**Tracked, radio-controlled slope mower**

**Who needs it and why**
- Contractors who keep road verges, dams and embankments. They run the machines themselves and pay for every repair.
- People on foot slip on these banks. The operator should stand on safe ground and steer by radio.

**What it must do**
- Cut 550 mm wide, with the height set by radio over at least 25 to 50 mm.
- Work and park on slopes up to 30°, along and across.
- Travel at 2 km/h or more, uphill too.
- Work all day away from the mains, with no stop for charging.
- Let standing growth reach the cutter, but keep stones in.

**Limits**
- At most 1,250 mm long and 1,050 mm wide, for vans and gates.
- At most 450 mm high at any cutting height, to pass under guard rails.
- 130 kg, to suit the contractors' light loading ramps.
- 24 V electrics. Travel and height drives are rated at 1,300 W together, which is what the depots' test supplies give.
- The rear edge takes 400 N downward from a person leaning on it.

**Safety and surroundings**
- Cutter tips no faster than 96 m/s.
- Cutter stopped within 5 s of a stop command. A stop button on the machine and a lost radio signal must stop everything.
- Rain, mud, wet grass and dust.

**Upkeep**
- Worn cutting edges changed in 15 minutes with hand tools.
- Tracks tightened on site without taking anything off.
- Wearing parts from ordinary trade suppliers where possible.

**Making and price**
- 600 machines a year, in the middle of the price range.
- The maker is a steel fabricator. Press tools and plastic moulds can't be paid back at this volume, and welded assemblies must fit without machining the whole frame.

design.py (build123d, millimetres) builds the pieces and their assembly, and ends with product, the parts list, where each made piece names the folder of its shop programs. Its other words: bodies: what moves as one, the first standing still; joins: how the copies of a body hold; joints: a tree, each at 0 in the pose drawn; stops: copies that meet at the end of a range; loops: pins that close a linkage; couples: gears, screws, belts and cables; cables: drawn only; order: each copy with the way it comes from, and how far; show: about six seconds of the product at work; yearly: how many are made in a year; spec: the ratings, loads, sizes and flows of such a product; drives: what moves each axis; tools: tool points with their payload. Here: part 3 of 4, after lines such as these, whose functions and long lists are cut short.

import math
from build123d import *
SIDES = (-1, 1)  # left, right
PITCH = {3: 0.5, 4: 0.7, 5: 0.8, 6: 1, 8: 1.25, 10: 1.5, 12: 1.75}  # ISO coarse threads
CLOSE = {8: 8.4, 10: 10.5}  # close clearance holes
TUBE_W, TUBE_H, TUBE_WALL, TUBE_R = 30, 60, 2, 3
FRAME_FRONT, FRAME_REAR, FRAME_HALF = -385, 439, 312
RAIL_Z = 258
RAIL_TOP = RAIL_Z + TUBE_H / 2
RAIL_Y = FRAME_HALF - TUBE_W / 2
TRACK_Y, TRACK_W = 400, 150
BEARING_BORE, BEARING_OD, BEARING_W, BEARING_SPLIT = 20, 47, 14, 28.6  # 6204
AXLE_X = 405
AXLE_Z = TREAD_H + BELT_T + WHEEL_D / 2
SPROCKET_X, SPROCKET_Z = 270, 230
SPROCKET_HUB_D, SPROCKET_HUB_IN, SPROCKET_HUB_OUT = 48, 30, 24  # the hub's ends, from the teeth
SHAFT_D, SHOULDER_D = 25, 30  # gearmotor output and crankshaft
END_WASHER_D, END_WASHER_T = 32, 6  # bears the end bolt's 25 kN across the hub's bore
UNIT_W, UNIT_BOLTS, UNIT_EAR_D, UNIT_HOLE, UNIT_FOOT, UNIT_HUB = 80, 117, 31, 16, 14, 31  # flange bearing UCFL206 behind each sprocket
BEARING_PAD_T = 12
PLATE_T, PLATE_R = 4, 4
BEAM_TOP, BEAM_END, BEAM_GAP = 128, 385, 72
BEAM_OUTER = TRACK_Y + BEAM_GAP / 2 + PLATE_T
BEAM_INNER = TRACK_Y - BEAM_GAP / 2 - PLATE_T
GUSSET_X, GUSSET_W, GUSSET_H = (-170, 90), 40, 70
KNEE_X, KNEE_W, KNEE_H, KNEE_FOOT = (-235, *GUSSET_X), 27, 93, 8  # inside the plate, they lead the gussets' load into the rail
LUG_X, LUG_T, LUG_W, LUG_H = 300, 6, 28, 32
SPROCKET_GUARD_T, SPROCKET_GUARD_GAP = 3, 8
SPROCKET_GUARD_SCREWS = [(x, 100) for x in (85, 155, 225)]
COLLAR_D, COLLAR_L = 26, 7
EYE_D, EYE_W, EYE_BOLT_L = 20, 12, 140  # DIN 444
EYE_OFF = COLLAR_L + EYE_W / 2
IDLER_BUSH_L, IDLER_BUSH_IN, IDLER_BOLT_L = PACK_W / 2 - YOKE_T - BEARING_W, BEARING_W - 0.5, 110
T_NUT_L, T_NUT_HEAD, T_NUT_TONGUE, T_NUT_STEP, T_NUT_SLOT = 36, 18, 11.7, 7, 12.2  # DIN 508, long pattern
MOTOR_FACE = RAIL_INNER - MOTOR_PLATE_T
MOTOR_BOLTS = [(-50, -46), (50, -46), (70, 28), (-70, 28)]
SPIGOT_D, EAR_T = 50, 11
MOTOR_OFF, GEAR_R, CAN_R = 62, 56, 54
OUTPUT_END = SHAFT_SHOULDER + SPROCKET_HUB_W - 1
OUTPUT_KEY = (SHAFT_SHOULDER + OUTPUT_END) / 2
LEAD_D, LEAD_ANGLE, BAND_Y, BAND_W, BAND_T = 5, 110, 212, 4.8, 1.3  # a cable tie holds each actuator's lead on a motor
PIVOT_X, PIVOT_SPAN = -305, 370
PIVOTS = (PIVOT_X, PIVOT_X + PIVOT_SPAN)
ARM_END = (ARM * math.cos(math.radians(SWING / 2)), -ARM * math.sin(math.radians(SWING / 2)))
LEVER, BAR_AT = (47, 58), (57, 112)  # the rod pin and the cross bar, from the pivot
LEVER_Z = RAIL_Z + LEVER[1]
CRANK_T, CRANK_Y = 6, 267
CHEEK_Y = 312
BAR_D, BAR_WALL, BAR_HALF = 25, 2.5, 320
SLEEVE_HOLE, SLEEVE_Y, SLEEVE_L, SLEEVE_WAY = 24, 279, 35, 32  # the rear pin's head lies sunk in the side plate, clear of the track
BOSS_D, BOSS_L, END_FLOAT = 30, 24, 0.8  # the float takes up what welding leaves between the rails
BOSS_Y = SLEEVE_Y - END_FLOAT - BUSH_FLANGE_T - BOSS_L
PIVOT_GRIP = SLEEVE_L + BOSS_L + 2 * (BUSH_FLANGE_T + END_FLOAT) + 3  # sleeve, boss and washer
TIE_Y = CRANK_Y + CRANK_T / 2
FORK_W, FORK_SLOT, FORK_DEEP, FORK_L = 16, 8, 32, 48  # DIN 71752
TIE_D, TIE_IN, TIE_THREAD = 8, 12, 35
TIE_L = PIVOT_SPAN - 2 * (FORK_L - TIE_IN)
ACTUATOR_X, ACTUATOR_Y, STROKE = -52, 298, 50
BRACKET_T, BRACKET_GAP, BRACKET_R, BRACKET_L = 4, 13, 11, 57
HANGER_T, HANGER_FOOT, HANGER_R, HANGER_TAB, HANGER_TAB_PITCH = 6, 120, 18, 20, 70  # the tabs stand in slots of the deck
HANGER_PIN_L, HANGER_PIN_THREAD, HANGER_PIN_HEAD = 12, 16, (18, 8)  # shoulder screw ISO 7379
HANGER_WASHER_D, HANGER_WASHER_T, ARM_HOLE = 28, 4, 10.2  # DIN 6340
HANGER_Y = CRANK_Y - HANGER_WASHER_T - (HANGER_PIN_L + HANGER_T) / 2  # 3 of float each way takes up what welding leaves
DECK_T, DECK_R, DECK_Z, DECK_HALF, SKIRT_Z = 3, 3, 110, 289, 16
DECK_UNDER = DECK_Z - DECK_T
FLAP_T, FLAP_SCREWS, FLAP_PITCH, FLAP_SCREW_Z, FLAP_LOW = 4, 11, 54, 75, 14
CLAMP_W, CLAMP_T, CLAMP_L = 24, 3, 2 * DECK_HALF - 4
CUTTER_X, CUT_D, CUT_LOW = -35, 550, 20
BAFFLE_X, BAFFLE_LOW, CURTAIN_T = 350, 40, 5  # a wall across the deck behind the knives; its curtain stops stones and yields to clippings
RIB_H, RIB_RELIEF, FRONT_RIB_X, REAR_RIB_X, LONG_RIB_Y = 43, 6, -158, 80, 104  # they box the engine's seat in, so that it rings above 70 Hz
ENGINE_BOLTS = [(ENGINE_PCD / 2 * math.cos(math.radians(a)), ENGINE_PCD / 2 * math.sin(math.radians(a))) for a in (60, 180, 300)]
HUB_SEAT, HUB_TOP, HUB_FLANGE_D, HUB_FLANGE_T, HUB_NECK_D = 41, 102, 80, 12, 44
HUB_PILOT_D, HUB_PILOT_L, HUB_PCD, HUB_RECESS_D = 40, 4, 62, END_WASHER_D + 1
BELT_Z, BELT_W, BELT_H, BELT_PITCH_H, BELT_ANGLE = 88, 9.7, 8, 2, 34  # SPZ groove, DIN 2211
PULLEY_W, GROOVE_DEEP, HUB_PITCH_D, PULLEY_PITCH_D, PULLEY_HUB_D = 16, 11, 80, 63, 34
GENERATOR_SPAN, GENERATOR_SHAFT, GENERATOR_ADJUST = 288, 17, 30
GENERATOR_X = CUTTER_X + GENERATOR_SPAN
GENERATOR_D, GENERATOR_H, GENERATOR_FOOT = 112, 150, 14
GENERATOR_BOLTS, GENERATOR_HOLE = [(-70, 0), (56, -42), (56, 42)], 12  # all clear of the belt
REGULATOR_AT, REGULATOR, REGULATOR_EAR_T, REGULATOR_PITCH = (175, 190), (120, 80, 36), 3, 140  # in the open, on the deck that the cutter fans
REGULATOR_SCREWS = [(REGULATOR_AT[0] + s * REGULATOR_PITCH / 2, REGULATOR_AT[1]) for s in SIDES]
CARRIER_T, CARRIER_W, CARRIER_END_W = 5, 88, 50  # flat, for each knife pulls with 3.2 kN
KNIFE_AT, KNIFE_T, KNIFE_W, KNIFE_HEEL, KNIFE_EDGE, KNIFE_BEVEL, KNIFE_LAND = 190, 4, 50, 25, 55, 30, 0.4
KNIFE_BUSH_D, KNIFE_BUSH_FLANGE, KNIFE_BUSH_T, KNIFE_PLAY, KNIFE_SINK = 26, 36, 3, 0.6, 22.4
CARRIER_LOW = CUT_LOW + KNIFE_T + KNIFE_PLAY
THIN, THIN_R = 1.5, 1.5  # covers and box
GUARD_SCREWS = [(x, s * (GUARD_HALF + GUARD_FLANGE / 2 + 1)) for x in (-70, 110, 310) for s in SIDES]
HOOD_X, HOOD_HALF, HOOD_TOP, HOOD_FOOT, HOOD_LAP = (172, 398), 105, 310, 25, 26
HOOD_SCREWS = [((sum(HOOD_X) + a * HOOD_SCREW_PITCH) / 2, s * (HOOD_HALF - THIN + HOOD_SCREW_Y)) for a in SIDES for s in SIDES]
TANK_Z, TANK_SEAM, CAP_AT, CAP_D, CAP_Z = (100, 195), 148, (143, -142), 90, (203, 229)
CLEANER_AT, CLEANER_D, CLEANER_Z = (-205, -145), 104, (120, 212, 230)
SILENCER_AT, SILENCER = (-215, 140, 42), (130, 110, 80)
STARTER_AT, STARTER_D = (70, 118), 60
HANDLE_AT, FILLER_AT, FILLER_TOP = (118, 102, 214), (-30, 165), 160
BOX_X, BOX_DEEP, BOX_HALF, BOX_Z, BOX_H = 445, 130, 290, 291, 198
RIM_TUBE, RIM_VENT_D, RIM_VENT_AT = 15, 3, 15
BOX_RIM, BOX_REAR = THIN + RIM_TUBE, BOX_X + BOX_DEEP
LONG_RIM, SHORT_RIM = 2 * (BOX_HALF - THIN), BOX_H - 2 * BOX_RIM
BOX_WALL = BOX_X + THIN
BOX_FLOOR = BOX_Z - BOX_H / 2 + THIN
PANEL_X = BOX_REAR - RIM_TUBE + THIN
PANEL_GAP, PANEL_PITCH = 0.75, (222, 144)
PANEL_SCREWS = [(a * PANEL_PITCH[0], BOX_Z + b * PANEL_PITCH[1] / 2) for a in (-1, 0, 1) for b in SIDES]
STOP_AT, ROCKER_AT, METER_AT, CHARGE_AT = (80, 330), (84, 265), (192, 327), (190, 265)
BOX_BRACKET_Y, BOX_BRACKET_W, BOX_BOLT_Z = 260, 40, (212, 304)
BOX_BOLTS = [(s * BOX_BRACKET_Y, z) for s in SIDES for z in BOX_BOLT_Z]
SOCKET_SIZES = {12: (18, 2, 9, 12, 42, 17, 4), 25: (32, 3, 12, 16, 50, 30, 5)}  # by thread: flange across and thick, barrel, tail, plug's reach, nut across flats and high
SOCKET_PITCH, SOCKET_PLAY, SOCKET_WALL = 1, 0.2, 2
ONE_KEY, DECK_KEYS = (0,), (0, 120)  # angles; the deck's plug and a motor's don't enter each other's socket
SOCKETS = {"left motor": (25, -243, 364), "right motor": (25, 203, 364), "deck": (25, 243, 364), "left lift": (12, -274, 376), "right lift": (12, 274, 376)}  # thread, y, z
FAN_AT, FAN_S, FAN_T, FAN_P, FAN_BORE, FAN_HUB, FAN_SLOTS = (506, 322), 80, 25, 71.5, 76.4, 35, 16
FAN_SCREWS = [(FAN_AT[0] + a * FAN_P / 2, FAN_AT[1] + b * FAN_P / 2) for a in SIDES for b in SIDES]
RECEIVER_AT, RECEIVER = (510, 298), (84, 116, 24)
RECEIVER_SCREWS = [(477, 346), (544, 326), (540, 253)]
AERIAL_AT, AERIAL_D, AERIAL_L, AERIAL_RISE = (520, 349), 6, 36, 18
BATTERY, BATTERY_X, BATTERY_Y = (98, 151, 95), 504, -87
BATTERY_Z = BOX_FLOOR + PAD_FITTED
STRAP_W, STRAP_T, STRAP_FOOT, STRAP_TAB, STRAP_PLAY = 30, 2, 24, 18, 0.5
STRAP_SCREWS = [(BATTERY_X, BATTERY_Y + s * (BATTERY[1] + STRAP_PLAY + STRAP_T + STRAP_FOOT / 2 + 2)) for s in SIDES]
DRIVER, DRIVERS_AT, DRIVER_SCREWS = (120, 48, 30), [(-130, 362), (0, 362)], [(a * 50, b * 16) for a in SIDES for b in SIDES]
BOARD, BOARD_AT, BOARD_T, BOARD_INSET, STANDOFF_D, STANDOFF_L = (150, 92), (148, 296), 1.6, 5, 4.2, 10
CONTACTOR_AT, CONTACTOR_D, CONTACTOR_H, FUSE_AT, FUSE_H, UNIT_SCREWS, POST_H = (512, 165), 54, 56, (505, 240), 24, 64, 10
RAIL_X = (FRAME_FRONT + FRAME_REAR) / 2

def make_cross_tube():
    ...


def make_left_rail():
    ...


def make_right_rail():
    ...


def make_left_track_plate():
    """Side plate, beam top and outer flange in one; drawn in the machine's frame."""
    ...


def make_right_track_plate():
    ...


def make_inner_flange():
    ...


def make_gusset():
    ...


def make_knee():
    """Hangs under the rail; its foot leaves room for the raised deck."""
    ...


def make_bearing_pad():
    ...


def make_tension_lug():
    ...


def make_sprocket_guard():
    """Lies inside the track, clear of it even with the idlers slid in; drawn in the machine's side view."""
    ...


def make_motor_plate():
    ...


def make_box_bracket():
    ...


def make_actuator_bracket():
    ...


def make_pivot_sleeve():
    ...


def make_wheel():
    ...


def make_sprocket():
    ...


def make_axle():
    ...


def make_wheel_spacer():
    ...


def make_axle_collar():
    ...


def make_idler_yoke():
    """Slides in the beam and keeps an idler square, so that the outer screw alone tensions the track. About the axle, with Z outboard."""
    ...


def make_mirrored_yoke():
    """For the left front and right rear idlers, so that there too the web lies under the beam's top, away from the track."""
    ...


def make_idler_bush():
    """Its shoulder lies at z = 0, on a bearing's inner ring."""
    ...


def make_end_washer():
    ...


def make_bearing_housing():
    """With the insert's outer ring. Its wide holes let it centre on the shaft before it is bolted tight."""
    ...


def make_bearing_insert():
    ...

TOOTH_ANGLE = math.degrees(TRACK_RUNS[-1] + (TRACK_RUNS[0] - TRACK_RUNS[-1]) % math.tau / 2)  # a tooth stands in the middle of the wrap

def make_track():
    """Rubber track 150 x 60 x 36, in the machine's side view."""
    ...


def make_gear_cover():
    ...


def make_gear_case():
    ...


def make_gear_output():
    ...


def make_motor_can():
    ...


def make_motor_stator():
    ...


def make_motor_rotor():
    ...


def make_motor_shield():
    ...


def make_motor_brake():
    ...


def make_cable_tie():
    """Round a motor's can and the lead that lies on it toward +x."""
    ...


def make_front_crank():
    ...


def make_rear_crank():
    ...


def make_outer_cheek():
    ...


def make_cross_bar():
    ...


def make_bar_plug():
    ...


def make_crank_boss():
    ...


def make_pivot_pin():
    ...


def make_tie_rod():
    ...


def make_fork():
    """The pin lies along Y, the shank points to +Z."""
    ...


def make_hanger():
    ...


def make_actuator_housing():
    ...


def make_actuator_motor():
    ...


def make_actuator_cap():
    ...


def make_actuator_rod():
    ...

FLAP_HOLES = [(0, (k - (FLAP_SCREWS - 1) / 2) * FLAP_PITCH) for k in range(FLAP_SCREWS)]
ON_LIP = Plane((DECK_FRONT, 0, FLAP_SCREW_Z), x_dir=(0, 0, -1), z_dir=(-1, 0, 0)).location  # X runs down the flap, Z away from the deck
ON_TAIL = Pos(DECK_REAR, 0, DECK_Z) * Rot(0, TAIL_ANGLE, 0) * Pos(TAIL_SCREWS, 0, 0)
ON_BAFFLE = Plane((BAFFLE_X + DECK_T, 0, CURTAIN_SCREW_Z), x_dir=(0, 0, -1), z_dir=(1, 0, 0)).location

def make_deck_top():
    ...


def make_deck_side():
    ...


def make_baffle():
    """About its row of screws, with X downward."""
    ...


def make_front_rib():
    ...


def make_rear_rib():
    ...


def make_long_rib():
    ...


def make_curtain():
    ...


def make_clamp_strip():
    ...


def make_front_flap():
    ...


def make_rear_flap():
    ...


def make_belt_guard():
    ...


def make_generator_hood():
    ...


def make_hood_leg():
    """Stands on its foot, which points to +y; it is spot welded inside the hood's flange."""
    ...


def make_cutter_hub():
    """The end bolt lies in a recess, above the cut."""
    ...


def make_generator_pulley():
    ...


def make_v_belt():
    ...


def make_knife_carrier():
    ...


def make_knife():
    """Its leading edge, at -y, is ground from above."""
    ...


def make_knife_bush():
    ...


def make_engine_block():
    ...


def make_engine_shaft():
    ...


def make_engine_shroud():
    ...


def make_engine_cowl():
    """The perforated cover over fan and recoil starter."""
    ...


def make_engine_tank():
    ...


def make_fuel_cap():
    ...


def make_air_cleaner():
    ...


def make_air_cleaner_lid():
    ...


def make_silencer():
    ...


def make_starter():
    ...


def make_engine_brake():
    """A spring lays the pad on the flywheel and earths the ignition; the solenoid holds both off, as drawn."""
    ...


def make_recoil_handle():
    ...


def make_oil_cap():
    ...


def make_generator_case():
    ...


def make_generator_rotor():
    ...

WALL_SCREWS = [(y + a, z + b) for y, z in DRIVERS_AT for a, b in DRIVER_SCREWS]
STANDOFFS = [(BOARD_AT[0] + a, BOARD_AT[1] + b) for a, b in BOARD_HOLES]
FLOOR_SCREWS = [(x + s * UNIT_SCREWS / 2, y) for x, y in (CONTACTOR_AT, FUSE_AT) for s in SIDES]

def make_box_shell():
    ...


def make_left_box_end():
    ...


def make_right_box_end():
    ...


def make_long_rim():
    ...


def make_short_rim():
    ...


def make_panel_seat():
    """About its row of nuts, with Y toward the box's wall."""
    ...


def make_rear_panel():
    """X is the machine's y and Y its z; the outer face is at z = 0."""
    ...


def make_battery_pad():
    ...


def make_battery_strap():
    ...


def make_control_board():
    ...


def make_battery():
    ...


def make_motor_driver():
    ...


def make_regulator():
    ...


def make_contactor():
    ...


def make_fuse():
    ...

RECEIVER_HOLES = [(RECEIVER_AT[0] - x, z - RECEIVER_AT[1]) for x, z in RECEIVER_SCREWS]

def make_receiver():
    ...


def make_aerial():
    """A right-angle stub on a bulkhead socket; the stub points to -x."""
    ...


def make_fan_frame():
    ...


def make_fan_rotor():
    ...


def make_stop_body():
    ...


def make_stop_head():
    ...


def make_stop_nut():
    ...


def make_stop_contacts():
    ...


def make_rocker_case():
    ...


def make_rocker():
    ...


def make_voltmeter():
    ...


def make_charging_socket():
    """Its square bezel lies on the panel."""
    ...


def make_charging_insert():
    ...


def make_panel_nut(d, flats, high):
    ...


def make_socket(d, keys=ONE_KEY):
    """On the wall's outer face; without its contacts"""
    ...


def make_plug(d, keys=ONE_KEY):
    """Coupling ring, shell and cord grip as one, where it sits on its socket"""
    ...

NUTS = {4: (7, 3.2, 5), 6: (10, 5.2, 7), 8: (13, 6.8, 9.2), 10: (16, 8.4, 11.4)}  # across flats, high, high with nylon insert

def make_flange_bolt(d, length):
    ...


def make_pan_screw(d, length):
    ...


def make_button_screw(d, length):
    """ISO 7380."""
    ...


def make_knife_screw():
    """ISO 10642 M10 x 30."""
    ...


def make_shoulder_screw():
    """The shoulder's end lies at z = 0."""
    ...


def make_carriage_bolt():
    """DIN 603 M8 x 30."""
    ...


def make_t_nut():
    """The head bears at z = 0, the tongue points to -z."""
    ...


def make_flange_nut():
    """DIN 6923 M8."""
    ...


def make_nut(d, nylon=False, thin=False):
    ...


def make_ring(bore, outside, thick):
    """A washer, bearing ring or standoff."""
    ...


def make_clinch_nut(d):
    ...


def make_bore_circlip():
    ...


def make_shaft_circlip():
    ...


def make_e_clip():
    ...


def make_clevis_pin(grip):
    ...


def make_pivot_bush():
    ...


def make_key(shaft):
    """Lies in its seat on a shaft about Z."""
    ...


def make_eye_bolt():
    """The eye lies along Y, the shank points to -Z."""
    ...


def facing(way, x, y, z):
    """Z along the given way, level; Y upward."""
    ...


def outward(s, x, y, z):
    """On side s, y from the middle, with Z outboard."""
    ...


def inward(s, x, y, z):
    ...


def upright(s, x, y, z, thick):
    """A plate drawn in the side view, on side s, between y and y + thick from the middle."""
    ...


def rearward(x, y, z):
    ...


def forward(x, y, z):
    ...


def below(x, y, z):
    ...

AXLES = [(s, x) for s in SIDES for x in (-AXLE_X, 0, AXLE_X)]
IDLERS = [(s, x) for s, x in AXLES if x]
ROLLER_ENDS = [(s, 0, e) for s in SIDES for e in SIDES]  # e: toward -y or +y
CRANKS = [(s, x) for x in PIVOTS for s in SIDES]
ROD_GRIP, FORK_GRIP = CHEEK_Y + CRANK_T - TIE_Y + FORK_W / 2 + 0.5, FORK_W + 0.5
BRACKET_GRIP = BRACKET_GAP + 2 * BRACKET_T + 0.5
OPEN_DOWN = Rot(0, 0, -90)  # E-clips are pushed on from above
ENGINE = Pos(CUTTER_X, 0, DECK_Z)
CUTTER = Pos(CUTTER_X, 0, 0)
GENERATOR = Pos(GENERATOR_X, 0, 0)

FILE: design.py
def on_flange(s, x, e, off=0):
    """On the outside of a beam's flange, with Z away from the beam."""
    return facing((0, e), x, s * TRACK_Y + e * (BEAM_GAP / 2 + PLATE_T + off), AXLE_Z)


def on_idler(s, x):
    """In the middle of an idler, with X toward its own end of the beam and Z outboard."""
    return Plane((x, s * TRACK_Y, AXLE_Z), x_dir=(x, 0, 0), z_dir=(0, s, 0)).location


def on_tensioner(s, x, along):
    """On a tension screw's axis, so far from the middle axle, with Z toward its own end of the beam."""
    way = math.copysign(1, x)
    return facing((way, 0), way * along, s * (BEAM_OUTER + EYE_OFF), AXLE_Z)


def on_motor(s):
    return outward(s, SPROCKET_X, MOTOR_FACE, SPROCKET_Z + MOTOR_OFF)


def on_band(s):
    """On a motor's axis, with X toward the lead under the cable tie."""
    return Plane((SPROCKET_X, s * BAND_Y, SPROCKET_Z + MOTOR_OFF), x_dir=Vector(1, 0, 0).rotate(Axis.Y, -LEAD_ANGLE), z_dir=(0, s, 0)).location


def on_output(s, y):
    return outward(s, SPROCKET_X, y, SPROCKET_Z) * Rot(0, 0, s * (72 - TOOTH_ANGLE))


def on_lever(s, x, y):
    return outward(s, x + LEVER[0], y, LEVER_Z)


def on_arm(s, x, y):
    return inward(s, x + ARM_END[0], y, RAIL_Z + ARM_END[1])


def on_tie(s, x, along):
    """On a tie rod's axis, so far from the pin of the crank at x, with Z toward the other crank."""
    way = 1 if x == PIVOT_X else -1
    return facing((way, 0), x + LEVER[0] + way * along, s * TIE_Y, LEVER_Z)


if __name__ == "__main__":
    cross_tube, inner_flange, gusset, tension_lug, motor_plate = make_cross_tube(), make_inner_flange(), make_gusset(), make_tension_lug(), make_motor_plate()
    box_bracket, actuator_bracket, pivot_sleeve, knee, bearing_pad = make_box_bracket(), make_actuator_bracket(), make_pivot_sleeve(), make_knee(), make_bearing_pad()

    idler_yoke, mirrored_yoke, sprocket_guard = make_idler_yoke(), make_mirrored_yoke(), make_sprocket_guard()
    idler_bush, t_nut, bearing_housing, bearing_insert = make_idler_bush(), make_t_nut(), make_bearing_housing(), make_bearing_insert()
    wheel, axle, wheel_spacer, axle_collar, sprocket, track = make_wheel(), make_axle(), make_wheel_spacer(), make_axle_collar(), make_sprocket(), make_track()
    inner_ring, outer_ring = make_ring(BEARING_BORE, BEARING_SPLIT, BEARING_W), make_ring(BEARING_SPLIT + 0.06, BEARING_OD, BEARING_W)
    bore_circlip, shaft_circlip, eye_bolt, fork, bar_plug = make_bore_circlip(), make_shaft_circlip(), make_eye_bolt(), make_fork(), make_bar_plug()
    gear_cover, gear_case, gear_output = make_gear_cover(), make_gear_case(), make_gear_output()
    motor_can, motor_stator, motor_rotor, motor_shield, motor_brake = make_motor_can(), make_motor_stator(), make_motor_rotor(), make_motor_shield(), make_motor_brake()
    front_crank, rear_crank, outer_cheek, crank_boss, pivot_pin = make_front_crank(), make_rear_crank(), make_outer_cheek(), make_crank_boss(), make_pivot_pin()
    pivot_bush, pivot_washer, tie_rod, hanger = make_pivot_bush(), make_ring(17, 30, 3), make_tie_rod(), make_hanger()
    rod_pin, fork_pin, bracket_pin, pin_clip = make_clevis_pin(ROD_GRIP), make_clevis_pin(FORK_GRIP), make_clevis_pin(BRACKET_GRIP), make_e_clip()
    hanger_pin, hanger_washer, hanger_nut = make_shoulder_screw(), make_ring(CLOSE[10], HANGER_WASHER_D, HANGER_WASHER_T), make_nut(10, thin=True)
    long_rib, carriage_bolt, flange_nut, cable_tie = make_long_rib(), make_carriage_bolt(), make_flange_nut(), make_cable_tie()
    actuator_housing, actuator_motor, actuator_cap, actuator_rod = make_actuator_housing(), make_actuator_motor(), make_actuator_cap(), make_actuator_rod()
    deck_side, hood_leg, clamp_strip, knife, knife_bush, knife_screw = make_deck_side(), make_hood_leg(), make_clamp_strip(), make_knife(), make_knife_bush(), make_knife_screw()
    battery, motor_driver, shaft_key, end_washer = make_battery(), make_motor_driver(), make_key(SHAFT_D), make_end_washer()
    m12x25, idler_bolt, m10x30, m8x20, m6x12 = (make_flange_bolt(*size) for size in ((12, 25), (10, IDLER_BOLT_L), (10, 30), (8, 20), (6, 12)))
    m3x6, m4x8, m4x10, m4x35, m5x10 = (make_pan_screw(*size) for size in ((3, 6), (4, 8), (4, 10), (4, 35), (5, 10)))
    flap_screw, regulator_screw, cover_screw, carrier_screw = (make_button_screw(*size) for size in ((6, 20), (6, 12), (6, 10), (8, 16)))
    small_socket, large_socket, small_plug, large_plug = (make(d) for make in (make_socket, make_plug) for d in SOCKET_SIZES)
    small_socket_nut, large_socket_nut = (make_panel_nut(d, *sizes[-2:]) for d, sizes in SOCKET_SIZES.items())
    deck_d, *deck_at = SOCKETS["deck"]
    motor_sockets = [SOCKETS[name] for name in ("left motor", "right motor")]
    m10_nut, m8_nut, knife_nut, flap_nut, fan_nut = make_nut(10), make_nut(8), make_nut(10, True), make_nut(6, True), make_nut(4, True)
    m4_clinch, m6_clinch, standoff = make_clinch_nut(4), make_clinch_nut(6), make_ring(3, STANDOFF_D, STANDOFF_L)
    knives = [CUTTER * Rot(0, 0, a) * Pos(KNIFE_AT, 0, CUT_LOW) for a in (0, 180)]
    long_rim, short_rim, panel_seat = make_long_rim(), make_short_rim(), make_panel_seat()
    end_wall, pad_y = BOX_HALF - THIN, FRAME_HALF + PLATE_T

    assembly = Compound(children=[
        Pos(RAIL_X, -RAIL_Y, RAIL_Z) * make_left_rail(),  # Left rail-1
        Pos(RAIL_X, RAIL_Y, RAIL_Z) * make_right_rail(),  # Right rail-1
        Pos(FRAME_FRONT + TUBE_W / 2, 0, RAIL_Z) * Rot(0, 0, -90) * cross_tube,  # Cross tube-1
        Pos(FRAME_REAR - TUBE_W / 2, 0, RAIL_Z) * Rot(0, 0, 90) * cross_tube,  # Cross tube-2
        make_left_track_plate(),  # Left track plate-1
        make_right_track_plate(),  # Right track plate-1
        *[outward(s, 0, BEAM_INNER, AXLE_Z) * inner_flange for s in SIDES],  # Inner flange
        *[facing((s, 0), x - s * PLATE_T / 2, s * (FRAME_HALF + PLATE_T), BEAM_TOP) * gusset for s in SIDES for x in GUSSET_X],  # Gusset
        *[facing((-s, 0), x + s * PLATE_T / 2, s * FRAME_HALF, RAIL_TOP - TUBE_H) * knee for s in SIDES for x in KNEE_X],  # Knee
        *[outward(s, SPROCKET_X, pad_y, SPROCKET_Z) * bearing_pad for s in SIDES],  # Bearing pad
        *[on_flange(s, x / AXLE_X * LUG_X, s) * Rot(0, -90, 0) * Pos(0, 0, -LUG_T / 2) * tension_lug for s, x in IDLERS],  # Tension lug
        *[outward(s, SPROCKET_X, MOTOR_FACE, SPROCKET_Z) * motor_plate for s in SIDES],  # Motor plate
        *[rearward(FRAME_REAR, s * BOX_BRACKET_Y, RAIL_Z) * box_bracket for s in SIDES],  # Box bracket
        *[upright(s, ACTUATOR_X, ACTUATOR_Y + y, LEVER_Z, BRACKET_T) * actuator_bracket for s in SIDES for y in (-BRACKET_GAP / 2 - BRACKET_T, BRACKET_GAP / 2)],  # Actuator bracket
        *[outward(s, x, SLEEVE_Y, RAIL_Z) * pivot_sleeve for s, x in CRANKS],  # Pivot sleeve

        *[outward(s, x, TRACK_Y, AXLE_Z) * wheel for s, x in AXLES],  # Wheel
        *[outward(s, x, TRACK_Y + y, AXLE_Z) * outer_ring for s, x in AXLES for y in (-BEARING_W, 0)],  # Bearing outer ring
        *[outward(s, x, TRACK_Y + y, AXLE_Z) * inner_ring for s, x in AXLES for y in (-BEARING_W, 0)],  # Bearing inner ring
        *[outward(s, x, TRACK_Y + BEARING_W, AXLE_Z) * bore_circlip for s, x in AXLES],  # Bore circlip
        *[outward(s, 0, TRACK_Y, AXLE_Z) * axle for s in SIDES],  # Axle
        *[facing((0, e), x, s * TRACK_Y + e * BEARING_W, AXLE_Z) * wheel_spacer for s, x, e in ROLLER_ENDS],  # Wheel spacer
        *[on_flange(*end) * axle_collar for end in ROLLER_ENDS + [(s, x, s) for s, x in IDLERS]],  # Axle collar
        *[on_flange(*end, COLLAR_L) * m10x30 for end in ROLLER_ENDS],  # Roller bolt
        *[facing((0, e), x, s * TRACK_Y + e * BEARING_W, AXLE_Z) * idler_bush for s, x in IDLERS for e in SIDES],  # Idler bush
        *[on_idler(s, x) * idler_yoke for s, x in IDLERS if s * x < 0],  # Idler yoke
        *[on_idler(s, x) * mirrored_yoke for s, x in IDLERS if s * x > 0],  # Mirrored yoke
        *[on_flange(s, x, -s) * t_nut for s, x in IDLERS],  # Idler nut
        *[on_flange(s, x, s, COLLAR_L + EYE_W) * idler_bolt for s, x in IDLERS],  # Idler bolt
        *[on_tensioner(s, x, AXLE_X) * Rot(0, 0, 90) * eye_bolt for s, x in IDLERS],  # Tension screw
        *[on_tensioner(s, x, LUG_X + along) * m10_nut for s, x in IDLERS for along in (LUG_T / 2, -LUG_T / 2 - NUTS[10][1])],  # Tension nut
        *[facing((0, -1), 0, s * TRACK_Y, 0) * track for s in SIDES],  # Track
        *[upright(s, 0, BEAM_OUTER, 0, SPROCKET_GUARD_T) * sprocket_guard for s in SIDES],  # Sprocket guard
        *[inward(s, x, BEAM_OUTER - PLATE_T, z) * m6_clinch for s in SIDES for x, z in SPROCKET_GUARD_SCREWS],  # Sprocket guard nut
        *[outward(s, x, BEAM_OUTER + SPROCKET_GUARD_T, z) * regulator_screw for s in SIDES for x, z in SPROCKET_GUARD_SCREWS],  # Sprocket guard screw

        *[outward(s, SPROCKET_X, MOTOR_FACE, SPROCKET_Z) * gear_cover for s in SIDES],  # Gear cover
        *[outward(s, SPROCKET_X, MOTOR_FACE, SPROCKET_Z) * gear_case for s in SIDES],  # Gear case
        *[on_output(s, MOTOR_FACE) * gear_output for s in SIDES],  # Gear output
        *[on_motor(s) * motor_can for s in SIDES],  # Motor can
        *[on_motor(s) * motor_stator for s in SIDES],  # Motor stator
        *[on_motor(s) * motor_rotor for s in SIDES],  # Motor rotor
        *[on_motor(s) * motor_shield for s in SIDES],  # Motor shield
        *[on_motor(s) * motor_brake for s in SIDES],  # Motor brake
        *[inward(s, SPROCKET_X + x, MOTOR_FACE - EAR_T, SPROCKET_Z + z) * m8x20 for s in SIDES for x, z in MOTOR_BOLTS],  # Motor bolt
        *[on_band(s) * cable_tie for s in SIDES],  # Cable tie
        *[outward(s, SPROCKET_X, pad_y + BEARING_PAD_T, SPROCKET_Z) * bearing_housing for s in SIDES],  # Bearing housing
        *[outward(s, SPROCKET_X, pad_y + BEARING_PAD_T, SPROCKET_Z) * bearing_insert for s in SIDES],  # Bearing insert
        *[outward(s, SPROCKET_X + e * UNIT_BOLTS / 2, pad_y + BEARING_PAD_T + UNIT_FOOT, SPROCKET_Z) * m12x25 for s in SIDES for e in SIDES],  # Bearing bolt
        *[on_output(s, TRACK_Y) * sprocket for s in SIDES],  # Sprocket
        *[on_output(s, MOTOR_FACE + OUTPUT_KEY) * shaft_key for s in SIDES],  # Shaft key
        *[on_output(s, TRACK_Y + SPROCKET_HUB_OUT) * end_washer for s in SIDES],  # End washer
        *[on_output(s, TRACK_Y + SPROCKET_HUB_OUT + END_WASHER_T) * m10x30 for s in SIDES],  # End bolt

        facing((0, -1), PIVOT_X + BAR_AT[0], 0, RAIL_Z + BAR_AT[1]) * make_cross_bar(),  # Cross bar-1
        *[outward(s, PIVOT_X + BAR_AT[0], BAR_HALF, RAIL_Z + BAR_AT[1]) * bar_plug for s in SIDES],  # Bar plug
        *[upright(s, PIVOTS[0], CRANK_Y, RAIL_Z, CRANK_T) * front_crank for s in SIDES],  # Front crank
        *[upright(s, PIVOTS[0], CHEEK_Y, RAIL_Z, CRANK_T) * outer_cheek for s in SIDES],  # Outer cheek
        *[upright(s, PIVOTS[1], CRANK_Y, RAIL_Z, CRANK_T) * rear_crank for s in SIDES],  # Rear crank
        *[outward(s, x, BOSS_Y, RAIL_Z) * crank_boss for s, x in CRANKS],  # Crank boss
        *[place * pivot_bush for s, x in CRANKS for place in (outward(s, x, BOSS_Y + BOSS_L, RAIL_Z), inward(s, x, BOSS_Y, RAIL_Z))],  # Pivot bush
        *[outward(s, x, SLEEVE_Y + SLEEVE_L, RAIL_Z) * pivot_pin for s, x in CRANKS],  # Pivot pin
        *[outward(s, x, SLEEVE_Y + SLEEVE_L - PIVOT_GRIP, RAIL_Z) * pivot_washer for s, x in CRANKS],  # Pivot washer
        *[inward(s, x, SLEEVE_Y + SLEEVE_L - PIVOT_GRIP, RAIL_Z) * shaft_circlip for s, x in CRANKS],  # Shaft circlip
        *[on_tie(s, PIVOT_X, PIVOT_SPAN / 2) * tie_rod for s in SIDES],  # Tie rod
        *[on_tie(s, x, 0) * Rot(0, 0, 90) * fork for s, x in CRANKS],  # Fork
        *[on_tie(s, x, FORK_L) * m8_nut for s, x in CRANKS],  # Fork nut
        *[on_lever(s, PIVOTS[0], CHEEK_Y + CRANK_T) * rod_pin for s in SIDES],  # Rod pin
        *[inward(s, PIVOTS[1] + LEVER[0], TIE_Y - FORK_W / 2, LEVER_Z) * fork_pin for s in SIDES],  # Fork pin
        *[outward(s, ACTUATOR_X, ACTUATOR_Y + BRACKET_GAP / 2 + BRACKET_T, LEVER_Z) * bracket_pin for s in SIDES],  # Bracket pin
        *[inward(s, PIVOTS[0] + LEVER[0], CHEEK_Y + CRANK_T - ROD_GRIP, LEVER_Z) * OPEN_DOWN * pin_clip for s in SIDES],  # Pin clip
        *[on_lever(s, PIVOTS[1], TIE_Y - FORK_W / 2 + FORK_GRIP) * OPEN_DOWN * pin_clip for s in SIDES],  # Pin clip
        *[inward(s, ACTUATOR_X, ACTUATOR_Y + BRACKET_GAP / 2 + BRACKET_T - BRACKET_GRIP, LEVER_Z) * OPEN_DOWN * pin_clip for s in SIDES],  # Pin clip
        *[on_arm(s, x, CRANK_Y - HANGER_WASHER_T) * hanger_pin for s, x in CRANKS],  # Hanger pin
        *[on_arm(s, x, CRANK_Y) * hanger_washer for s, x in CRANKS],  # Hanger washer
        *[on_arm(s, x, CRANK_Y + CRANK_T) * Rot(180, 0, 0) * hanger_nut for s, x in CRANKS],  # Hanger nut
        *[Pos(ACTUATOR_X, s * ACTUATOR_Y, LEVER_Z) * actuator_housing for s in SIDES],  # Actuator housing
        *[Pos(ACTUATOR_X, s * ACTUATOR_Y, LEVER_Z) * actuator_motor for s in SIDES],  # Actuator motor
        *[Pos(ACTUATOR_X, s * ACTUATOR_Y, LEVER_Z) * actuator_cap for s in SIDES],  # Actuator cap
        *[Pos(ACTUATOR_X, s * ACTUATOR_Y, LEVER_Z) * actuator_rod for s in SIDES],  # Actuator rod

        make_deck_top(),  # Deck top-1
        *[upright(s, 0, DECK_HALF, 0, DECK_T) * deck_side for s in SIDES],  # Deck side
        ON_BAFFLE * Pos(0, 0, -DECK_T) * make_baffle(),  # Baffle-1
        forward(FRONT_RIB_X, 0, DECK_UNDER) * Rot(180, 0, 0) * make_front_rib(),  # Front rib-1
        rearward(REAR_RIB_X, 0, DECK_Z) * make_rear_rib(),  # Rear rib-1
        *[inward(s, (FRONT_RIB_X + DECK_T + BAFFLE_X) / 2, LONG_RIB_Y, DECK_UNDER) * Rot(180, 0, 0) * long_rib for s in SIDES],  # Long rib
        *[upright(s, x + ARM_END[0], HANGER_Y, RAIL_Z + ARM_END[1], HANGER_T) * hanger for s, x in CRANKS],  # Hanger
        ON_LIP * make_front_flap(),  # Front flap-1
        ON_TAIL * make_rear_flap(),  # Rear flap-1
        ON_BAFFLE * make_curtain(),  # Curtain-1
        ON_LIP * Pos(0, 0, FLAP_T) * clamp_strip,  # Front strip-1
        *[place * Pos(0, 0, thick) * clamp_strip for place, thick in ((ON_TAIL, FLAP_T), (ON_BAFFLE, CURTAIN_T))],  # Rear strip
        *[place * Pos(*hole, FLAP_T + CLAMP_T) * flap_screw for place in (ON_LIP, ON_TAIL) for hole in FLAP_HOLES],  # Flap screw
        *[ON_BAFFLE * below(*hole, -DECK_T) * flap_screw for hole in FLAP_HOLES],  # Flap screw
        *[place * below(*hole, -DECK_T) * flap_nut for place in (ON_LIP, ON_TAIL) for hole in FLAP_HOLES],  # Flap nut
        *[ON_BAFFLE * Pos(*hole, CURTAIN_T + CLAMP_T) * flap_nut for hole in FLAP_HOLES],  # Flap nut
        *[Pos(x, y, DECK_Z) * m6_clinch for x, y in GUARD_SCREWS],  # Guard nut
        *[below(x, y, DECK_UNDER) * m6_clinch for x, y in HOOD_SCREWS],  # Hood nut
        *[below(x, y, DECK_UNDER) * m6_clinch for x, y in REGULATOR_SCREWS],  # Regulator nut
        make_belt_guard(),  # Belt guard-1
        make_generator_hood(),  # Generator hood-1
        *[Pos(sum(HOOD_X) / 2, s * (HOOD_HALF - THIN), DECK_Z) * Rot(0, 0, 90 - 90 * s) * hood_leg for s in SIDES],  # Hood leg
        *[below(x, y, DECK_UNDER - THIN) * cover_screw for x, y in GUARD_SCREWS],  # Guard screw
        *[Pos(x, y, DECK_Z + THIN) * cover_screw for x, y in HOOD_SCREWS],  # Hood screw
        Pos(*REGULATOR_AT, DECK_Z) * make_regulator(),  # Charge regulator-1
        *[Pos(x, y, DECK_Z + REGULATOR_EAR_T) * regulator_screw for x, y in REGULATOR_SCREWS],  # Regulator screw

        ENGINE * make_engine_block(),  # Engine block-1
        ENGINE * make_engine_shaft(),  # Engine shaft-1
        ENGINE * make_engine_shroud(),  # Engine shroud-1
        ENGINE * make_engine_cowl(),  # Engine cowl-1
        ENGINE * make_engine_tank(),  # Engine tank-1
        ENGINE * Pos(*CAP_AT) * make_fuel_cap(),  # Fuel cap-1
        ENGINE * Pos(*CLEANER_AT) * make_air_cleaner(),  # Air cleaner-1
        ENGINE * Pos(*CLEANER_AT) * make_air_cleaner_lid(),  # Air cleaner lid-1
        ENGINE * Pos(*SILENCER_AT) * make_silencer(),  # Silencer-1
        ENGINE * Pos(*STARTER_AT) * make_starter(),  # Starter-1
        ENGINE * make_engine_brake(),  # Engine brake-1
        ENGINE * Pos(*HANDLE_AT) * make_recoil_handle(),  # Recoil handle-1
        ENGINE * Pos(*FILLER_AT, FILLER_TOP) * make_oil_cap(),  # Oil cap-1
        *[below(CUTTER_X + x, y, DECK_UNDER) * m8x20 for x, y in ENGINE_BOLTS],  # Engine bolt
        CUTTER * make_cutter_hub(),  # Cutter hub-1
        CUTTER * Pos(0, 0, (HUB_SEAT + 1 + HUB_TOP) / 2) * shaft_key,  # Shaft key-3
        below(CUTTER_X, 0, HUB_SEAT) * end_washer,  # End washer-3
        below(CUTTER_X, 0, HUB_SEAT - END_WASHER_T) * m10x30,  # End bolt-3
        CUTTER * Pos(0, 0, CARRIER_LOW) * make_knife_carrier(),  # Knife carrier-1
        *[below(CUTTER_X, 0, CARRIER_LOW) * Rot(0, 0, a) * Pos(HUB_PCD / 2, 0, 0) * carrier_screw for a in range(45, 360, 90)],  # Carrier bolt
        *[place * knife for place in knives],  # Knife
        *[place * knife_bush for place in knives],  # Knife bush
        *[place * below(0, 0, -KNIFE_BUSH_T) * knife_screw for place in knives],  # Knife screw
        *[place * Pos(0, 0, CARRIER_LOW + CARRIER_T - CUT_LOW) * knife_nut for place in knives],  # Knife nut
        GENERATOR * Pos(0, 0, DECK_Z) * make_generator_case(),  # Generator case-1
        GENERATOR * Pos(0, 0, DECK_Z) * make_generator_rotor(),  # Generator rotor-1
        *[below(GENERATOR_X + x, y, DECK_UNDER) * carriage_bolt for x, y in GENERATOR_BOLTS],  # Generator bolt
        *[Pos(GENERATOR_X + x, y, DECK_Z + GENERATOR_FOOT) * flange_nut for x, y in GENERATOR_BOLTS],  # Generator nut
        GENERATOR * make_generator_pulley(),  # Generator pulley-1
        GENERATOR * Pos(0, 0, (BELT_Z - PULLEY_W / 2 + 1 + HUB_TOP) / 2) * make_key(GENERATOR_SHAFT),  # Pulley key-1
        below(GENERATOR_X, 0, BELT_Z - PULLEY_W / 2) * make_ring(8.4, 24, 2),  # Pulley washer-1
        below(GENERATOR_X, 0, BELT_Z - PULLEY_W / 2 - 2) * m8x20,  # Pulley bolt-1
        CUTTER * Pos(0, 0, BELT_Z) * make_v_belt(),  # V-belt-1

        make_box_shell(),  # Box shell-1
        upright(-1, 0, end_wall, 0, THIN) * make_left_box_end(),  # Left box end-1
        upright(1, 0, end_wall, 0, THIN) * make_right_box_end(),  # Right box end-1
        *[Pos(BOX_REAR - RIM_TUBE / 2, 0, BOX_Z + s * (SHORT_RIM + RIM_TUBE) / 2) * Rot(90, 0, 0) * long_rim for s in SIDES],  # Long rim
        *[Pos(BOX_REAR - RIM_TUBE / 2, s * (end_wall - RIM_TUBE / 2), BOX_Z) * short_rim for s in SIDES],  # Short rim
        *[forward(PANEL_X - THIN, 0, BOX_Z + s * PANEL_PITCH[1] / 2) * Rot(0, 0, 90 - 90 * s) * panel_seat for s in SIDES],  # Panel seat
        rearward(PANEL_X, 0, 0) * make_rear_panel(),  # Rear panel-1
        *[forward(PANEL_X - 2 * THIN, *at) * m4_clinch for at in PANEL_SCREWS],  # Panel nut
        *[rearward(PANEL_X, *at) * m4x8 for at in PANEL_SCREWS],  # Panel screw
        *[rearward(BOX_WALL, *at) * m6_clinch for at in BOX_BOLTS],  # Box nut
        *[forward(FRAME_REAR, *at) * m6x12 for at in BOX_BOLTS],  # Box bolt
        *[forward(BOX_X, y, z) * large_socket for _, y, z in motor_sockets],  # Large socket
        *[rearward(BOX_WALL, y, z) * large_socket_nut for _, y, z in motor_sockets],  # Large socket nut
        *[forward(BOX_X, y, z) * large_plug for _, y, z in motor_sockets],  # Large plug
        forward(BOX_X, *deck_at) * make_socket(deck_d, DECK_KEYS),  # Deck socket-1
        rearward(BOX_WALL, *deck_at) * make_panel_nut(deck_d, *SOCKET_SIZES[deck_d][-2:]),  # Deck socket nut-1
        forward(BOX_X, *deck_at) * make_plug(deck_d, DECK_KEYS),  # Deck plug-1
        *[forward(BOX_X, y, z) * small_socket for d, y, z in SOCKETS.values() if d == 12],  # Small socket
        *[rearward(BOX_WALL, y, z) * small_socket_nut for d, y, z in SOCKETS.values() if d == 12],  # Small socket nut
        *[forward(BOX_X, y, z) * small_plug for d, y, z in SOCKETS.values() if d == 12],  # Small plug
        Pos(BATTERY_X, BATTERY_Y, BOX_FLOOR) * make_battery_pad(),  # Battery pad-1
        *[Pos(BATTERY_X, BATTERY_Y + s * BATTERY[1] / 2, BATTERY_Z) * battery for s in SIDES],  # Battery
        Pos(BATTERY_X, BATTERY_Y, BOX_FLOOR) * make_battery_strap(),  # Battery strap-1
        *[Pos(*at, BOX_FLOOR + STRAP_T) * m6_clinch for at in STRAP_SCREWS],  # Strap nut
        *[below(*at, BOX_FLOOR - THIN) * cover_screw for at in STRAP_SCREWS],  # Strap screw
        *[rearward(BOX_WALL, *at) * motor_driver for at in DRIVERS_AT],  # Motor driver
        *[forward(BOX_X, *at) * m4x8 for at in WALL_SCREWS],  # Driver screw
        *[rearward(BOX_X, *at) * standoff for at in STANDOFFS],  # Standoff
        rearward(BOX_X + STANDOFF_L, *BOARD_AT) * make_control_board(),  # Control board-1
        *[rearward(BOX_X + STANDOFF_L + BOARD_T, *at) * m3x6 for at in STANDOFFS],  # Board screw
        outward(-1, AERIAL_AT[0], BOX_HALF, AERIAL_AT[1]) * Rot(0, 0, -AERIAL_RISE) * make_aerial(),  # Aerial-1
        inward(-1, AERIAL_AT[0], end_wall, AERIAL_AT[1]) * make_panel_nut(AERIAL_D, 9, 2.5),  # Aerial nut-1
        Pos(*CONTACTOR_AT, BOX_FLOOR) * make_contactor(),  # Contactor-1
        Pos(*FUSE_AT, BOX_FLOOR) * make_fuse(),  # Fuse block-1
        *[below(*at, BOX_FLOOR - THIN) * m4x10 for at in FLOOR_SCREWS],  # Floor screw
        inward(-1, RECEIVER_AT[0], end_wall, RECEIVER_AT[1]) * make_receiver(),  # Receiver-1
        *[outward(-1, x, BOX_HALF, z) * m5x10 for x, z in RECEIVER_SCREWS],  # Receiver screw

        inward(1, FAN_AT[0], end_wall, FAN_AT[1]) * make_fan_frame(),  # Fan frame-1
        inward(1, FAN_AT[0], end_wall, FAN_AT[1]) * make_fan_rotor(),  # Fan rotor-1
        *[outward(1, x, BOX_HALF, z) * m4x35 for x, z in FAN_SCREWS],  # Fan screw
        *[inward(1, x, end_wall - FAN_T, z) * fan_nut for x, z in FAN_SCREWS],  # Fan nut
        rearward(PANEL_X, *STOP_AT) * make_stop_body(),  # Stop button body-1
        rearward(PANEL_X, *STOP_AT) * make_stop_head(),  # Stop button head-1
        rearward(PANEL_X, *STOP_AT) * make_stop_nut(),  # Stop button nut-1
        rearward(PANEL_X, *STOP_AT) * make_stop_contacts(),  # Stop button contacts-1
        rearward(PANEL_X, *ROCKER_AT) * make_rocker_case(),  # Power switch case-1
        rearward(PANEL_X, *ROCKER_AT) * make_rocker(),  # Power switch rocker-1
        rearward(PANEL_X, *METER_AT) * make_voltmeter(),  # Voltmeter-1
        rearward(PANEL_X, *CHARGE_AT) * make_charging_socket(),  # Charging socket-1
        rearward(PANEL_X, *CHARGE_AT) * make_charging_insert(),  # Charging insert-1
        forward(PANEL_X - THIN, *CHARGE_AT) * make_panel_nut(20, 25, 3),  # Charging nut-1
    ])


# ---- The product
def copies(name, *numbers):
    return [f"{name}-{k}" for k in numbers]


def upto(name, count):
    return copies(name, *range(1, count + 1))


def made(name, material, finish, **more):
    return {name: {"folder": name.lower().replace(" ", "_"), "material": material, "finish": finish, **more}}


def unit(name, parts, threads={}):
    """The parts of one bought unit: each with material, finish and grams."""
    return {part: {"bought": name, "material": material, "finish": finish, "grams": grams, **({"threads": threads[part]} if part in threads else {})} for part, (material, finish, grams) in parts.items()}


def thread(d, start, end, male=False, pitch=None):
    return {"male": male, "d": d, "pitch": pitch or PITCH[d], "from": list(start), "to": list(end)}


def tapped(d, holes, z0, z1):
    return [thread(d, (x, y, z0), (x, y, z1)) for x, y in holes]


def flange_bolt(d, length, grams):
    return {"bought": f"hex flange bolt M{d} x {length}, class 8.8, zinc plated, DIN 6921, with thread-locking patch", "material": "steel, class 8.8", "finish": YELLOW_ZINC, "grams": grams, "threads": [thread(d, (0, 0, -2 * PITCH[d]), (0, 0, -length), True)]}


def steel_part(name, grams, finish="zinc steel", material="steel", **more):
    return {"bought": name, "material": material, "finish": finish, "grams": grams, **more}


BLACK, ZINC, YELLOW_ZINC, DARK_ZINC = "#1b1b1c paint", "zinc steel", "#c9b878 zinc steel", "#38383a zinc steel"
S235, DC01, TURNING = "mild steel S235", "steel DC01", "free-cutting steel 11SMnPb30"
GEARMOTOR = "brushless DC motor 24 V 600 W 3000 rpm with offset gearbox 40:1, Hall sensors and spring brake"
ENGINE_NAME = "vertical-shaft petrol engine 224 cc, 4.5 kW, 24 V electric and recoil start, spring flywheel brake and ignition earth held off by a 24 V solenoid"
CRANKSHAFT_END, ROTOR_END = HUB_SEAT + 1 - DECK_Z, BELT_Z - PULLEY_W / 2 + 1 - DECK_Z

pieces = {}
for name in ("Left rail", "Right rail", "Cross tube", "Left track plate", "Right track plate", "Inner flange", "Gusset", "Knee", "Bearing pad", "Tension lug", "Motor plate", "Box bracket", "Actuator bracket", "Pivot sleeve",
             "Cross bar", "Front crank", "Outer cheek", "Rear crank", "Crank boss", "Deck top", "Deck side", "Baffle", "Front rib", "Rear rib", "Long rib", "Hanger", "Long rim", "Short rim", "Sprocket guard"):
    pieces |= made(name, S235, BLACK)
for name in ("Belt guard", "Generator hood", "Hood leg", "Box shell", "Left box end", "Right box end", "Panel seat", "Rear panel"):
    pieces |= made(name, DC01, BLACK)
for name in ("Axle", "Wheel spacer", "Idler bush", "Axle collar", "Generator pulley"):
    pieces |= made(name, TURNING, ZINC)
pieces |= made("Wheel", "cast aluminium AlSi7Mg", BLACK) | made("Sprocket", "ductile iron", "#2a2823 paint")
pieces |= made("Pivot pin", "steel C45", YELLOW_ZINC) | made("Cutter hub", "steel C45", ZINC) | made("Knife bush", "steel C45", ZINC) | made("End washer", "steel C45", ZINC)
pieces |= made("Idler yoke", S235, DARK_ZINC) | made("Mirrored yoke", S235, DARK_ZINC) | made("Curtain", "rubber EPDM", "black rubber")
pieces |= made("Tie rod", S235, DARK_ZINC, threads=[thread(TIE_D, (0, 0, s * TIE_L / 2), (0, 0, s * (TIE_L / 2 - TIE_THREAD)), True) for s in SIDES])
pieces |= made("Knife carrier", "structural steel S355", BLACK) | made("Knife", "wear steel 450 HB", "blackened steel") | made("Battery strap", DC01, ZINC)
pieces |= made("Front flap", "rubber EPDM", "black rubber") | made("Rear flap", "rubber EPDM", "#77777a rubber") | made("Battery pad", "foam", "black foam")
pieces |= made("Front strip", S235, "#c0281e paint", folder="clamp_strip") | made("Rear strip", S235, BLACK, folder="clamp_strip")
pieces |= made("Control board", "FR4", "green plastic")

# Bought units have their outsides and main moving parts only, without teeth, balls, seals or windings
pieces |= unit(GEARMOTOR, {
    "Gear cover": ("aluminium", BLACK, 450), "Gear case": ("aluminium", "aluminium", 400), "Gear output": ("steel", "bright steel", 1300), "Motor can": ("aluminium", "#26282c paint", 850),
    "Motor stator": ("steel and copper", "copper", 1400), "Motor rotor": ("steel", "bright steel", 900), "Motor shield": ("aluminium", "aluminium", 200), "Motor brake": ("steel", BLACK, 600)},
    {"Gear output": tapped(10, [(0, 0)], OUTPUT_END, OUTPUT_END - 26)})
pieces |= unit("electric linear actuator 24 V 50 W, 1500 N, 6 mm/s, stroke 50, self-locking, with end switches", {
    "Actuator housing": ("aluminium and zinc", "aluminium", 420), "Actuator motor": ("steel", "#d8d8d8 paint", 240), "Actuator cap": ("steel", "#45474c paint", 40), "Actuator rod": ("stainless steel", "chrome", 220)})
pieces |= unit(ENGINE_NAME, {
    "Engine block": ("aluminium", "#55565a paint", 5600), "Engine shaft": ("steel", "blackened steel", 4000), "Engine shroud": ("PP", "#1e1f21 plastic", 600), "Engine cowl": ("PP", "#2b2d31 plastic", 450),
    "Engine tank": ("aluminium", "#d9dbde paint", 450), "Fuel cap": ("HDPE", "#1e1f21 plastic", 60), "Air cleaner": ("PP", "#1e1f21 plastic", 200), "Air cleaner lid": ("PP", "#54585d plastic", 60),
    "Silencer": ("steel", "blackened steel", 700), "Starter": ("steel", BLACK, 950), "Engine brake": ("steel", "zinc steel", 250), "Recoil handle": ("PP", "#1e1f21 plastic", 30), "Oil cap": ("PA6", "#e8b800 plastic", 20)},
    {"Engine block": tapped(8, ENGINE_BOLTS, 0, 20), "Engine shaft": tapped(10, [(0, 0)], CRANKSHAFT_END, CRANKSHAFT_END + 26)})
pieces |= unit("permanent-magnet generator 28 V 1200 W, three-phase", {"Generator case": ("aluminium", "aluminium", 2200), "Generator rotor": ("steel", "bright steel", 1300)},
               {"Generator rotor": tapped(8, [(0, 0)], ROTOR_END, ROTOR_END + 22)})
pieces |= unit("rubber track 150 x 60 x 36 with steel cords and links", {"Track": ("rubber", "#48484a rubber", 8500)})
pieces |= unit("cogged V-belt XPZ 800, section 9.7 x 8", {"V-belt": ("rubber", "black rubber", 49)})
pieces |= unit("two-bolt flange bearing, self-aligning and sealed, bore 30, 19.5 kN dynamic, 11.3 kN static", {"Bearing housing": ("cast iron", BLACK, 790), "Bearing insert": ("bearing steel", "bright steel", 140)})
POWER_CONTACTS = "3 contacts of 50 A (100 A peak) and 7 of 5 A"
for size, d, contacts, grams in (("Large", 25, POWER_CONTACTS, (45, 4, 60)), ("Deck", 25, f"{POWER_CONTACTS}, coded by two narrow keys", (45, 4, 60)), ("Small", 12, "2 contacts of 10 A", (6, 1, 10))):
    _, thick, barrel, tail, *_, nut = SOCKET_SIZES[d]
    pieces |= unit(f"sealed keyed bulkhead socket for a {d} mm hole, {contacts}", {f"{size} socket": ("PA6 and brass", "black plastic", grams[0]), f"{size} socket nut": ("PA6", "black plastic", grams[1])},
                   {f"{size} socket": [thread(d, (0, 0, 0), (0, 0, -tail), True, SOCKET_PITCH), thread(d, (0, 0, thick), (0, 0, thick + barrel), True, SOCKET_PITCH)],
                    f"{size} socket nut": [thread(d, (0, 0, 0), (0, 0, nut), False, SOCKET_PITCH)]})
    pieces |= unit(f"sealed keyed cable plug with screw coupling and cord grip, {contacts}", {f"{size} plug": ("PA6 and brass", "black plastic", grams[2])},
                   {f"{size} plug": [thread(d, (0, 0, thick + 1), (0, 0, thick + barrel), False, SOCKET_PITCH)]})
pieces |= unit("cable tie 4.8 x 370, nylon, 220 N", {"Cable tie": ("PA6", "black plastic", 2.6)})
pieces["Track"]["flexible"] = pieces["V-belt"]["flexible"] = pieces["Cable tie"]["flexible"] = True
pieces |= unit("high-rate sealed lead-acid battery 12 V 12 Ah, 180 A for 5 s, M5 posts", {"Battery": ("ABS and lead", "#303236 plastic", 3600)})
pieces |= unit("brushless motor controller 24 V 40 A, 80 A peak, with brake output and over-voltage limit", {"Motor driver": ("aluminium", "aluminium", 350)}, {"Motor driver": tapped(4, DRIVER_SCREWS, 0, 9)})
pieces |= unit("three-phase charge regulator 28 V 45 A, potted in a finned case, with terminal posts", {"Charge regulator": ("aluminium", "aluminium", 650)})
pieces |= unit("sealed DC contactor 24 V 200 A", {"Contactor": ("PA6", "black plastic", 380)}, {"Contactor": tapped(4, [(s * UNIT_SCREWS / 2, 0) for s in SIDES], 0, 9)})
pieces |= unit("fuse block 32 V with a 150 A bolt-down fuse, and behind it one of 60 A and two 10 A blade fuses", {"Fuse block": ("PA6", "#c0281e plastic", 130)}, {"Fuse block": tapped(4, [(s * UNIT_SCREWS / 2, 0) for s in SIDES], 0, 9)})
pieces |= unit("radio receiver 2.4 GHz, 5 V, PPM output, with fail-safe, in a sealed case", {"Receiver": ("ABS", "black plastic", 150)}, {"Receiver": tapped(5, RECEIVER_HOLES, 0, 11)})
pieces |= unit("right-angle stub aerial 2.4 GHz with bulkhead socket", {"Aerial": ("PA6 and brass", "black plastic", 6), "Aerial nut": ("brass", "brass", 1)},
               {"Aerial": [thread(AERIAL_D, (0, 0, -10), (0, 0, -0.5), True, 0.75)], "Aerial nut": [thread(AERIAL_D, (0, 0, 0), (0, 0, 2.5), False, 0.75)]})
pieces |= unit("sealed deep-groove ball bearing 6204-2RS, 20 x 47 x 14", {"Bearing outer ring": ("bearing steel", "bright steel", 72), "Bearing inner ring": ("bearing steel", "bright steel", 34)})
pieces |= unit("axial fan 80 mm with closed corner posts, 25 deep, 24 V 2 W, 64 m3/h", {"Fan frame": ("pbt, glass-filled", "black plastic", 44), "Fan rotor": ("pbt, glass-filled", "dark grey plastic", 30)})
pieces |= unit("emergency stop switch for a 22 mm hole, low 30 mm mushroom head, twist release, 2 NC, 24 V 10 A", {
    "Stop button body": ("pa6", "black plastic", 14), "Stop button head": ("pa6", "#d8262c plastic", 9), "Stop button nut": ("pa6", "grey plastic", 4), "Stop button contacts": ("pa6", "grey plastic", 28)},
    {"Stop button body": [thread(22, (0, 0, -13), (0, 0, -0.5), True, 1.5)], "Stop button nut": [thread(22, (0, 0, -THIN - 6), (0, 0, -THIN), False, 1.5)]})
pieces |= unit("rocker switch 24 V 16 A, 2-pole, snap-in, cut-out 28.5 x 22", {"Power switch case": ("pa66", "black plastic", 11), "Power switch rocker": ("pa66", "#e04a38 plastic", 4)})
pieces |= unit("panel voltmeter 8 to 60 V, snap-in", {"Voltmeter": ("ABS", "#3f9160 plastic", 20)})
pieces |= unit("charging socket for a 20 mm hole, 3 sunk female contacts, 10 A", {
    "Charging socket": ("zinc alloy", "nickel", 15), "Charging insert": ("phenolic and brass", "#c9b050 plastic", 5), "Charging nut": ("brass", "nickel", 3)},
    {"Charging socket": [thread(20, (0, 0, 0), (0, 0, -12), True, 1)], "Charging nut": [thread(20, (0, 0, 0), (0, 0, 3), False, 1)]})
pieces |= {
    "Bore circlip": steel_part("bore circlip DIN 472 47 x 1.75, groove 49.5 x 1.85", 6.5, "blackened spring steel", "spring steel"),
    "Shaft circlip": steel_part("shaft circlip DIN 471 16 x 1, groove 15.2 x 1.1", 0.8, "blackened spring steel", "spring steel"),
    "Roller bolt": flange_bolt(10, 30, 33), "End bolt": flange_bolt(10, 30, 33), "Bearing bolt": flange_bolt(12, 25, 46), "Box bolt": flange_bolt(6, 12, 7.5),
    "Motor bolt": flange_bolt(8, 20, 17), "Engine bolt": flange_bolt(8, 20, 17), "Pulley bolt": flange_bolt(8, 20, 17),
    "Idler bolt": steel_part(f"hex flange bolt M10 x {IDLER_BOLT_L}, class 8.8, zinc plated, DIN 6921", 80, YELLOW_ZINC, "steel, class 8.8", threads=[thread(10, (0, 0, 26 - IDLER_BOLT_L), (0, 0, -IDLER_BOLT_L), True)]),
    "Idler nut": steel_part("long T-nut DIN 508, M10 for a 12 mm slot, 36 long, class 10", 50, threads=tapped(10, [(0, 0)], T_NUT_STEP, -T_NUT_STEP)),
    "Generator bolt": steel_part("carriage bolt M8 x 30, DIN 603, class 8.8, zinc plated", 16.5, threads=[thread(8, (0, 0, -8), (0, 0, -30), True)]),
    "Generator nut": steel_part("serrated flange nut M8, class 8, zinc plated, DIN 6923", 7.9, threads=tapped(8, [(0, 0)], 0, 8)),
    "Hanger pin": steel_part("shoulder screw 12 x 12, M10, ISO 7379, 12.9", 33, "blackened steel", "alloy steel 12.9", threads=[thread(10, (0, 0, -3), (0, 0, -HANGER_PIN_THREAD), True)]),
    "Hanger washer": steel_part("hardened washer DIN 6340 M10, 28 x 4", 16, "blackened steel"), "Hanger nut": {"bought": "ISO4035 M10"},
    "Tension screw": steel_part("eye bolt DIN 444 LB M10 x 140, black zinc", 95, "blackened steel", threads=[thread(10, (0, 0, -20), (0, 0, -EYE_BOLT_L), True)]),
    "Tension nut": {"bought": "ISO4032 M10"}, "Fork nut": {"bought": "ISO4032 M8"}, "Knife nut": {"bought": "ISO7040 M10"}, "Flap nut": {"bought": "ISO7040 M6"}, "Fan nut": {"bought": "ISO10511 M4"},
    "Shaft key": steel_part("parallel key 8 x 7 x 50, round ends, DIN 6885", 21, "bright steel", "steel C45"),
    "Pulley key": steel_part("parallel key 5 x 5 x 16, round ends, DIN 6885", 3, "bright steel", "steel C45"),
    "Pulley washer": steel_part("large or penny washer ISO7093 M8, 24 x 2, zinc steel", 6),
    "Pivot washer": {"bought": "ISO7089 M16"},
    "Pivot bush": steel_part("flanged plain bush 16 x 18 x 12, flange 24, plastic", 1.2, "dark grey plastic", "filled pa6 with solid lubricant"),
    "Bar plug": steel_part("ribbed plug for round tube 25 mm", 3, "black plastic", "LDPE", flexible=True),
    "Fork": steel_part("fork head DIN 71752 G 8 x 32, black zinc", 52, "blackened steel", threads=[thread(TIE_D, (0, 0, FORK_L), (0, 0, FORK_DEEP))]),
    "Rod pin": steel_part("grooved clevis pin 8 x 60, hardened and tempered to 900 MPa yield", 27, material="alloy steel 42CrMo4"),
    "Fork pin": steel_part("grooved clevis pin 8 x 20", 11), "Bracket pin": steel_part("grooved clevis pin 8 x 25", 13),
    "Pin clip": {"bought": "DIN6799 6"}, "Knife screw": {"bought": "ISO10642 M10x30"},
    "Carrier bolt": {"bought": "ISO7380 M8x16"}, "Flap screw": {"bought": "ISO7380 M6x20"}, "Strap screw": {"bought": "ISO7380 M6x10"}, "Guard screw": {"bought": "ISO7380 M6x10"}, "Hood screw": {"bought": "ISO7380 M6x10"},
    "Panel screw": {"bought": "ISO7045 M4x8"}, "Driver screw": {"bought": "ISO7045 M4x8"}, "Floor screw": {"bought": "ISO7045 M4x10"}, "Fan screw": {"bought": "ISO7045 M4x35"},
    "Receiver screw": {"bought": "ISO7045 M5x10"}, "Regulator screw": {"bought": "ISO7380 M6x12"}, "Board screw": {"bought": "ISO7045 M3x6"},
    "Panel nut": {"bought": "CLINCH M4"}, "Box nut": {"bought": "CLINCH M6"}, "Strap nut": {"bought": "CLINCH M6"}, "Standoff": {"bought": "STANDOFF M3x10"},
    "Sprocket guard nut": {"bought": "CLINCH M6"}, "Sprocket guard screw": {"bought": "ISO7380 M6x12"},
    "Guard nut": {"bought": "CLINCH M6"}, "Hood nut": {"bought": "CLINCH M6"}, "Regulator nut": {"bought": "CLINCH M6"},
}


NAMES = {-1: "left", 1: "right"}
WHEEL_NAMES = [f"{NAMES[s]} {'middle roller' if not x else 'front idler' if x < 0 else 'rear idler'}" for s, x in AXLES]
PAIRS = list(enumerate(SIDES, 1))  # the number of a side's copy, and the side
MOTOR_PARTS = ("Gear cover", "Gear case", "Gear output", "Motor can", "Motor stator", "Motor rotor", "Motor shield", "Motor brake")
ACTUATOR_PARTS = ("Actuator housing", "Actuator motor", "Actuator cap", "Actuator rod")
ENGINE_PARTS = [f"{name}-1" for name, piece in pieces.items() if piece.get("bought") == ENGINE_NAME]
HANGER_BOLTING = ("Hanger pin", "Hanger washer", "Hanger nut")
RIBS = ["Front rib-1", "Rear rib-1", *upto("Long rib", 2)]
ACROSS, PLUMB = [0, -1, 0], [0, 0, 1]


def each(k, *names):
    return [f"{name}-{k}" for name in names]


bodies = {"frame": []}
